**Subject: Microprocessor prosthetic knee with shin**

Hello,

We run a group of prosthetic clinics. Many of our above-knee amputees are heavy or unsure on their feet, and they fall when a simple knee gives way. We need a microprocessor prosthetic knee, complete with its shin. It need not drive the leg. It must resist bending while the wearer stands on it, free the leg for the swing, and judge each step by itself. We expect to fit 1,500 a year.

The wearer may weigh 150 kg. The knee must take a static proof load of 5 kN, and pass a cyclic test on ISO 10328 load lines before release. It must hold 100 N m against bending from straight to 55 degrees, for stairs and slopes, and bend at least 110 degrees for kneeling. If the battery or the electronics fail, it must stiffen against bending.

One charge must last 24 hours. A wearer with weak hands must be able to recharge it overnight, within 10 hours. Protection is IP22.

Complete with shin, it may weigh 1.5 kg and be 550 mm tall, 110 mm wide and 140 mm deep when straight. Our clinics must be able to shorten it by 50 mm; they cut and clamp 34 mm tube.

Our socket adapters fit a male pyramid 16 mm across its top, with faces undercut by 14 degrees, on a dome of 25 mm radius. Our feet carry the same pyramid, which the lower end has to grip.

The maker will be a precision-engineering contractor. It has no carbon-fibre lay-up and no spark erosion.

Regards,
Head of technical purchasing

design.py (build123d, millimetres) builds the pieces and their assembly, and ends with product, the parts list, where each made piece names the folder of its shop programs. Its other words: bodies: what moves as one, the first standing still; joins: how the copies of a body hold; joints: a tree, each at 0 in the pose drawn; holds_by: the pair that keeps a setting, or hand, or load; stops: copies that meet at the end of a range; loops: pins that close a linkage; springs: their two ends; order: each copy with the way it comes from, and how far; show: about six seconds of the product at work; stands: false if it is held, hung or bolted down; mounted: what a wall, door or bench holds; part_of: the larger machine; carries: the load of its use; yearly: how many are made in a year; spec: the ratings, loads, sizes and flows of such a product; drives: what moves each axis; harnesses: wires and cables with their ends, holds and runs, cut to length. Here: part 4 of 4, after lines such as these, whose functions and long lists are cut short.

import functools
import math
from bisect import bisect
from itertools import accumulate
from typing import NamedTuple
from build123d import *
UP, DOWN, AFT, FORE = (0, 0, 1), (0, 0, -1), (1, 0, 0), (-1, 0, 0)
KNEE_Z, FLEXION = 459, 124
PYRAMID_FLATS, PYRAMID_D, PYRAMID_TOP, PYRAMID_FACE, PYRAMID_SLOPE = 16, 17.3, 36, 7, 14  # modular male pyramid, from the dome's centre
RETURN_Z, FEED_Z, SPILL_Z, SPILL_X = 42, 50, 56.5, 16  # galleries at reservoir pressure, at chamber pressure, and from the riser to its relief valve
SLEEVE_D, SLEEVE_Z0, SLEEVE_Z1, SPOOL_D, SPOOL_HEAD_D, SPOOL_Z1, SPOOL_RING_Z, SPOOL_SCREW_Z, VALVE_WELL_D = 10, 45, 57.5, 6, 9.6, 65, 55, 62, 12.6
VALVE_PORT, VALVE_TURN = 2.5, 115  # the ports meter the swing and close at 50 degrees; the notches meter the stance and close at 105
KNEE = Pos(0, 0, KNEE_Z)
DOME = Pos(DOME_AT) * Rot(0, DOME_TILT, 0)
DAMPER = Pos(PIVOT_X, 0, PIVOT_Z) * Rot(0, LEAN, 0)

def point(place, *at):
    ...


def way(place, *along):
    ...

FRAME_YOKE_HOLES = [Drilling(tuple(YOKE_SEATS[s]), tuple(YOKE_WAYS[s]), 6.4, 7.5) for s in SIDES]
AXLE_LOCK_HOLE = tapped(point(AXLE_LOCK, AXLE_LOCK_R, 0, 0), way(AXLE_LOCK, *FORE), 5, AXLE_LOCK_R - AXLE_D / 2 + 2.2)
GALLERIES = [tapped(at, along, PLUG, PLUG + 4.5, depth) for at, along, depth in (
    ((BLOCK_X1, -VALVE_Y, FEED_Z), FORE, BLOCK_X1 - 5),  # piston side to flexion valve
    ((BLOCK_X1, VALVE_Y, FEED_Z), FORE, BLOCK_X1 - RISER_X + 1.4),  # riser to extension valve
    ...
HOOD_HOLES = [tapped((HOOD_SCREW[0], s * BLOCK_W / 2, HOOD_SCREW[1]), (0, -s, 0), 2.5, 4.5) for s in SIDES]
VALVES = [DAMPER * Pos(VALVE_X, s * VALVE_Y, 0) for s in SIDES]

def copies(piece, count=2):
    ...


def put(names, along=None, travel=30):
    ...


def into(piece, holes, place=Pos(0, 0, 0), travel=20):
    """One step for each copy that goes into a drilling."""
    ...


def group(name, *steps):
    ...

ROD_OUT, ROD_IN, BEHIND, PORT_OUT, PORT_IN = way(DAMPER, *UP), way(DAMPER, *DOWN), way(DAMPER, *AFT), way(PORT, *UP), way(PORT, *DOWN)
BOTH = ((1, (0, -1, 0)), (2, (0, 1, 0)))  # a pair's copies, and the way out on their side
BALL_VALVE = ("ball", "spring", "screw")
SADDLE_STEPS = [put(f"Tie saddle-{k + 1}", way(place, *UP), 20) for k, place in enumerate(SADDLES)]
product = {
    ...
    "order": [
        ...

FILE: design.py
        group("piston", put("Piston-1"), put("Piston O-ring-1", ROD_OUT), put("Piston ring-1", ROD_OUT), put("Guide ring-1", ROD_IN), put("Piston rod-1", ROD_OUT)),
        group("reservoir piston", put("Reservoir piston-1"), put("Bore O-ring-1", ROD_OUT)),
        group("foot", put("Damper foot-1"), put("Lock ring-1", ROD_OUT), *[put(f"Pivot bush-{k}", out) for k, out in BOTH]),
        group("rod eye", put("Rod eye-1"), put("Eye bush-1", (0, 1, 0))),
        group("damper", put("Cylinder-1"), *into("Gallery plug", GALLERIES, DAMPER), *[put(f"@sleeve {k}", ROD_OUT, 70) for k in (1, 2)],
              *[put(copies(f"{kind} {part}"), out) for kind, out in (("Check", ROD_OUT), ("Relief", BEHIND)) for part in BALL_VALVE],
              put("@reservoir piston", ROD_IN, 35), put("Reservoir spring-1", ROD_IN), put("@foot", ROD_IN), put("@piston", ROD_OUT, 35), put("@gland", ROD_OUT, 80),
              put("@valve drive", ROD_OUT, 75), put(copies("Plate screw"), ROD_OUT, 50), put("Sealing ring-1", ROD_IN), put("Fill screw-1", ROD_IN), *SADDLE_STEPS[2:], put("Valve cover-1", ROD_OUT, 120),
              *into("Cover screw", HOOD_HOLES, DAMPER), put("@rod eye", ROD_OUT), put("Pivot yoke-1", DOWN), put("Damper pin-1", (0, 1, 0), 40), *[put(f"Circlip-{k}", out) for k, out in BOTH]),
        group("main board", put("Main board-1"), put("Reserve capacitor-1", FORE)),
        group("electronics", put("Electronics carrier-1"), put(["Cell-1", "Vibration motor-1"], AFT), put("@main board", AFT), put("Board lid-1", AFT), put(copies("Board screw", 3), AFT)),
        group("bridge", put("Stop bar-1"), put("Flexion stop-1", AFT), put(copies("Stop screw"), AFT)),
        group("charging plate", put("Charging plate-1"), put(["Charging coil-1", "Holding magnet-1"], PORT_IN), put("Ferrite shield-1", PORT_IN)),
        group("head", put("Knee head-1"), put("Pyramid-1", way(DOME, *UP)), put("Pyramid pin-1", way(DOME, *FORE), 40), put("Head shield-1", FORE), put(copies("Shield screw"), FORE),
              put(copies("Extension bumper"), DOWN), *[put(f"Thrust washer-{k}", out) for k, out in BOTH]),
        *[group(f"insert {k}", put(f"Cheek insert-{k}"), put([f"Knee bearing cup-{k}", f"Knee bearing needles-{k}"], (0, -out[1], 0))) for k, out in BOTH],
        group("clamp", put("Clamp band-1"), put("Clamp screw-1", (0, 1, 0))),
        put("Frame-1"), put(copies("Threaded insert"), PORT_OUT), *[{"put": [f"Side plate-{k}"], "path": [[0, -20 * out[1], 0], [0, 0, 160]]} for k, out in BOTH], *SADDLE_STEPS[:2],
        put("Clamp sleeve-1", DOWN, 70), put("@clamp", UP, 290), put("Tube grommet-1", UP, 280),  # the grommet goes in on the shin lead
        put("@charging plate", PORT_OUT), put(copies("Charging plate screw"), PORT_OUT),
        {"put": ["@electronics"], "path": [[5, 0, 0], [0, 0, 240]]},
        put("@damper", UP, 270), put(copies("Deck screw", 3), DOWN, 75), *into("Yoke screw", FRAME_YOKE_HOLES), put("@bridge", UP, 70), *[put(f"@insert {k}", out) for k, out in BOTH],
        put("@head", UP, 50), put("Axle-1", (0, 1, 0), 95), *into("Axle lock screw", [AXLE_LOCK_HOLE]),
        *[put(f"{piece}-{k}", out) for piece in ("End washer", "Axle end screw") for k, out in BOTH],
        put("Damper pin-2", (0, 1, 0), 65), *[put(f"Circlip-{k + 2}", out, 35) for k, out in BOTH],
        *[put(piece, (0, -1, 0)) for piece in ("Angle magnet-1", "Angle board-1", copies("Angle board screw"))],
        *[put(f"{piece}-{k}", out) for piece in ("Pivot cap", "Cap disc") for k, out in BOTH], put("Top cover-1", UP), put("@tube adapter", DOWN, 70),
    ],
    "show": [
        {"move": {"flexion valve": 88}, "seconds": 0.3},
        {"move": {"knee": 12, "reservoir": 1}, "seconds": 0.5},
        {"move": {"knee": 0, "reservoir": 0, "flexion valve": 0}, "seconds": 0.5},
        {"move": {"knee": 60, "reservoir": 4.5}, "seconds": 0.7},
        {"move": {"knee": 0, "reservoir": 0, "flexion valve": 85, "extension valve": 45}, "seconds": 0.7},
        {"move": {"knee": 90, "reservoir": 5.3, "extension valve": 80}, "seconds": 1.4},
        {"move": {"knee": FLEXION, "reservoir": 4.5, "flexion valve": 0}, "seconds": 0.7},
        {"move": {"knee": 90, "reservoir": 5.3, "extension valve": 0}, "seconds": 0.5},
        {"move": {"knee": 0, "reservoir": 0, "flexion valve": VALVE_TURN}, "seconds": 1.1},
    ],
    "stands": False,
    "mounted": ["Receiver-1"],
    "part_of": "prosthetic leg",
    "carries": [{"on": ["Pyramid-1"], "newtons": 1500}],  # a wearer of 150 kg
    "spec": {
        "grams": 915 + 232,
        "size": [None, None, 500],
        "volts": 3.6,
        "ip": 22,
        "run_hours": 24,
        "loads": [{"on": "Pyramid-1", "newtons": 5000, "way": DOWN, "at": point(KNEE * DOME, 0, 0, PYRAMID_TOP)}, {"joint": "knee", "newton_metres": 100}, {"in": "Cylinder-1", "bar": 200}],
        "flows": [{"of": "oil", "bar": 130, "in": point(valve, -SLEEVE_D / 2 - 2, 0, FEED_Z), "out": point(valve, 0, 0, RETURN_Z),
                   "open": {f"{job} valve": 0}, "shut": {f"{job} valve": VALVE_TURN}, "bore": 2}
                  for valve, job in zip(VALVES, ("flexion", "extension"))],
    },
}
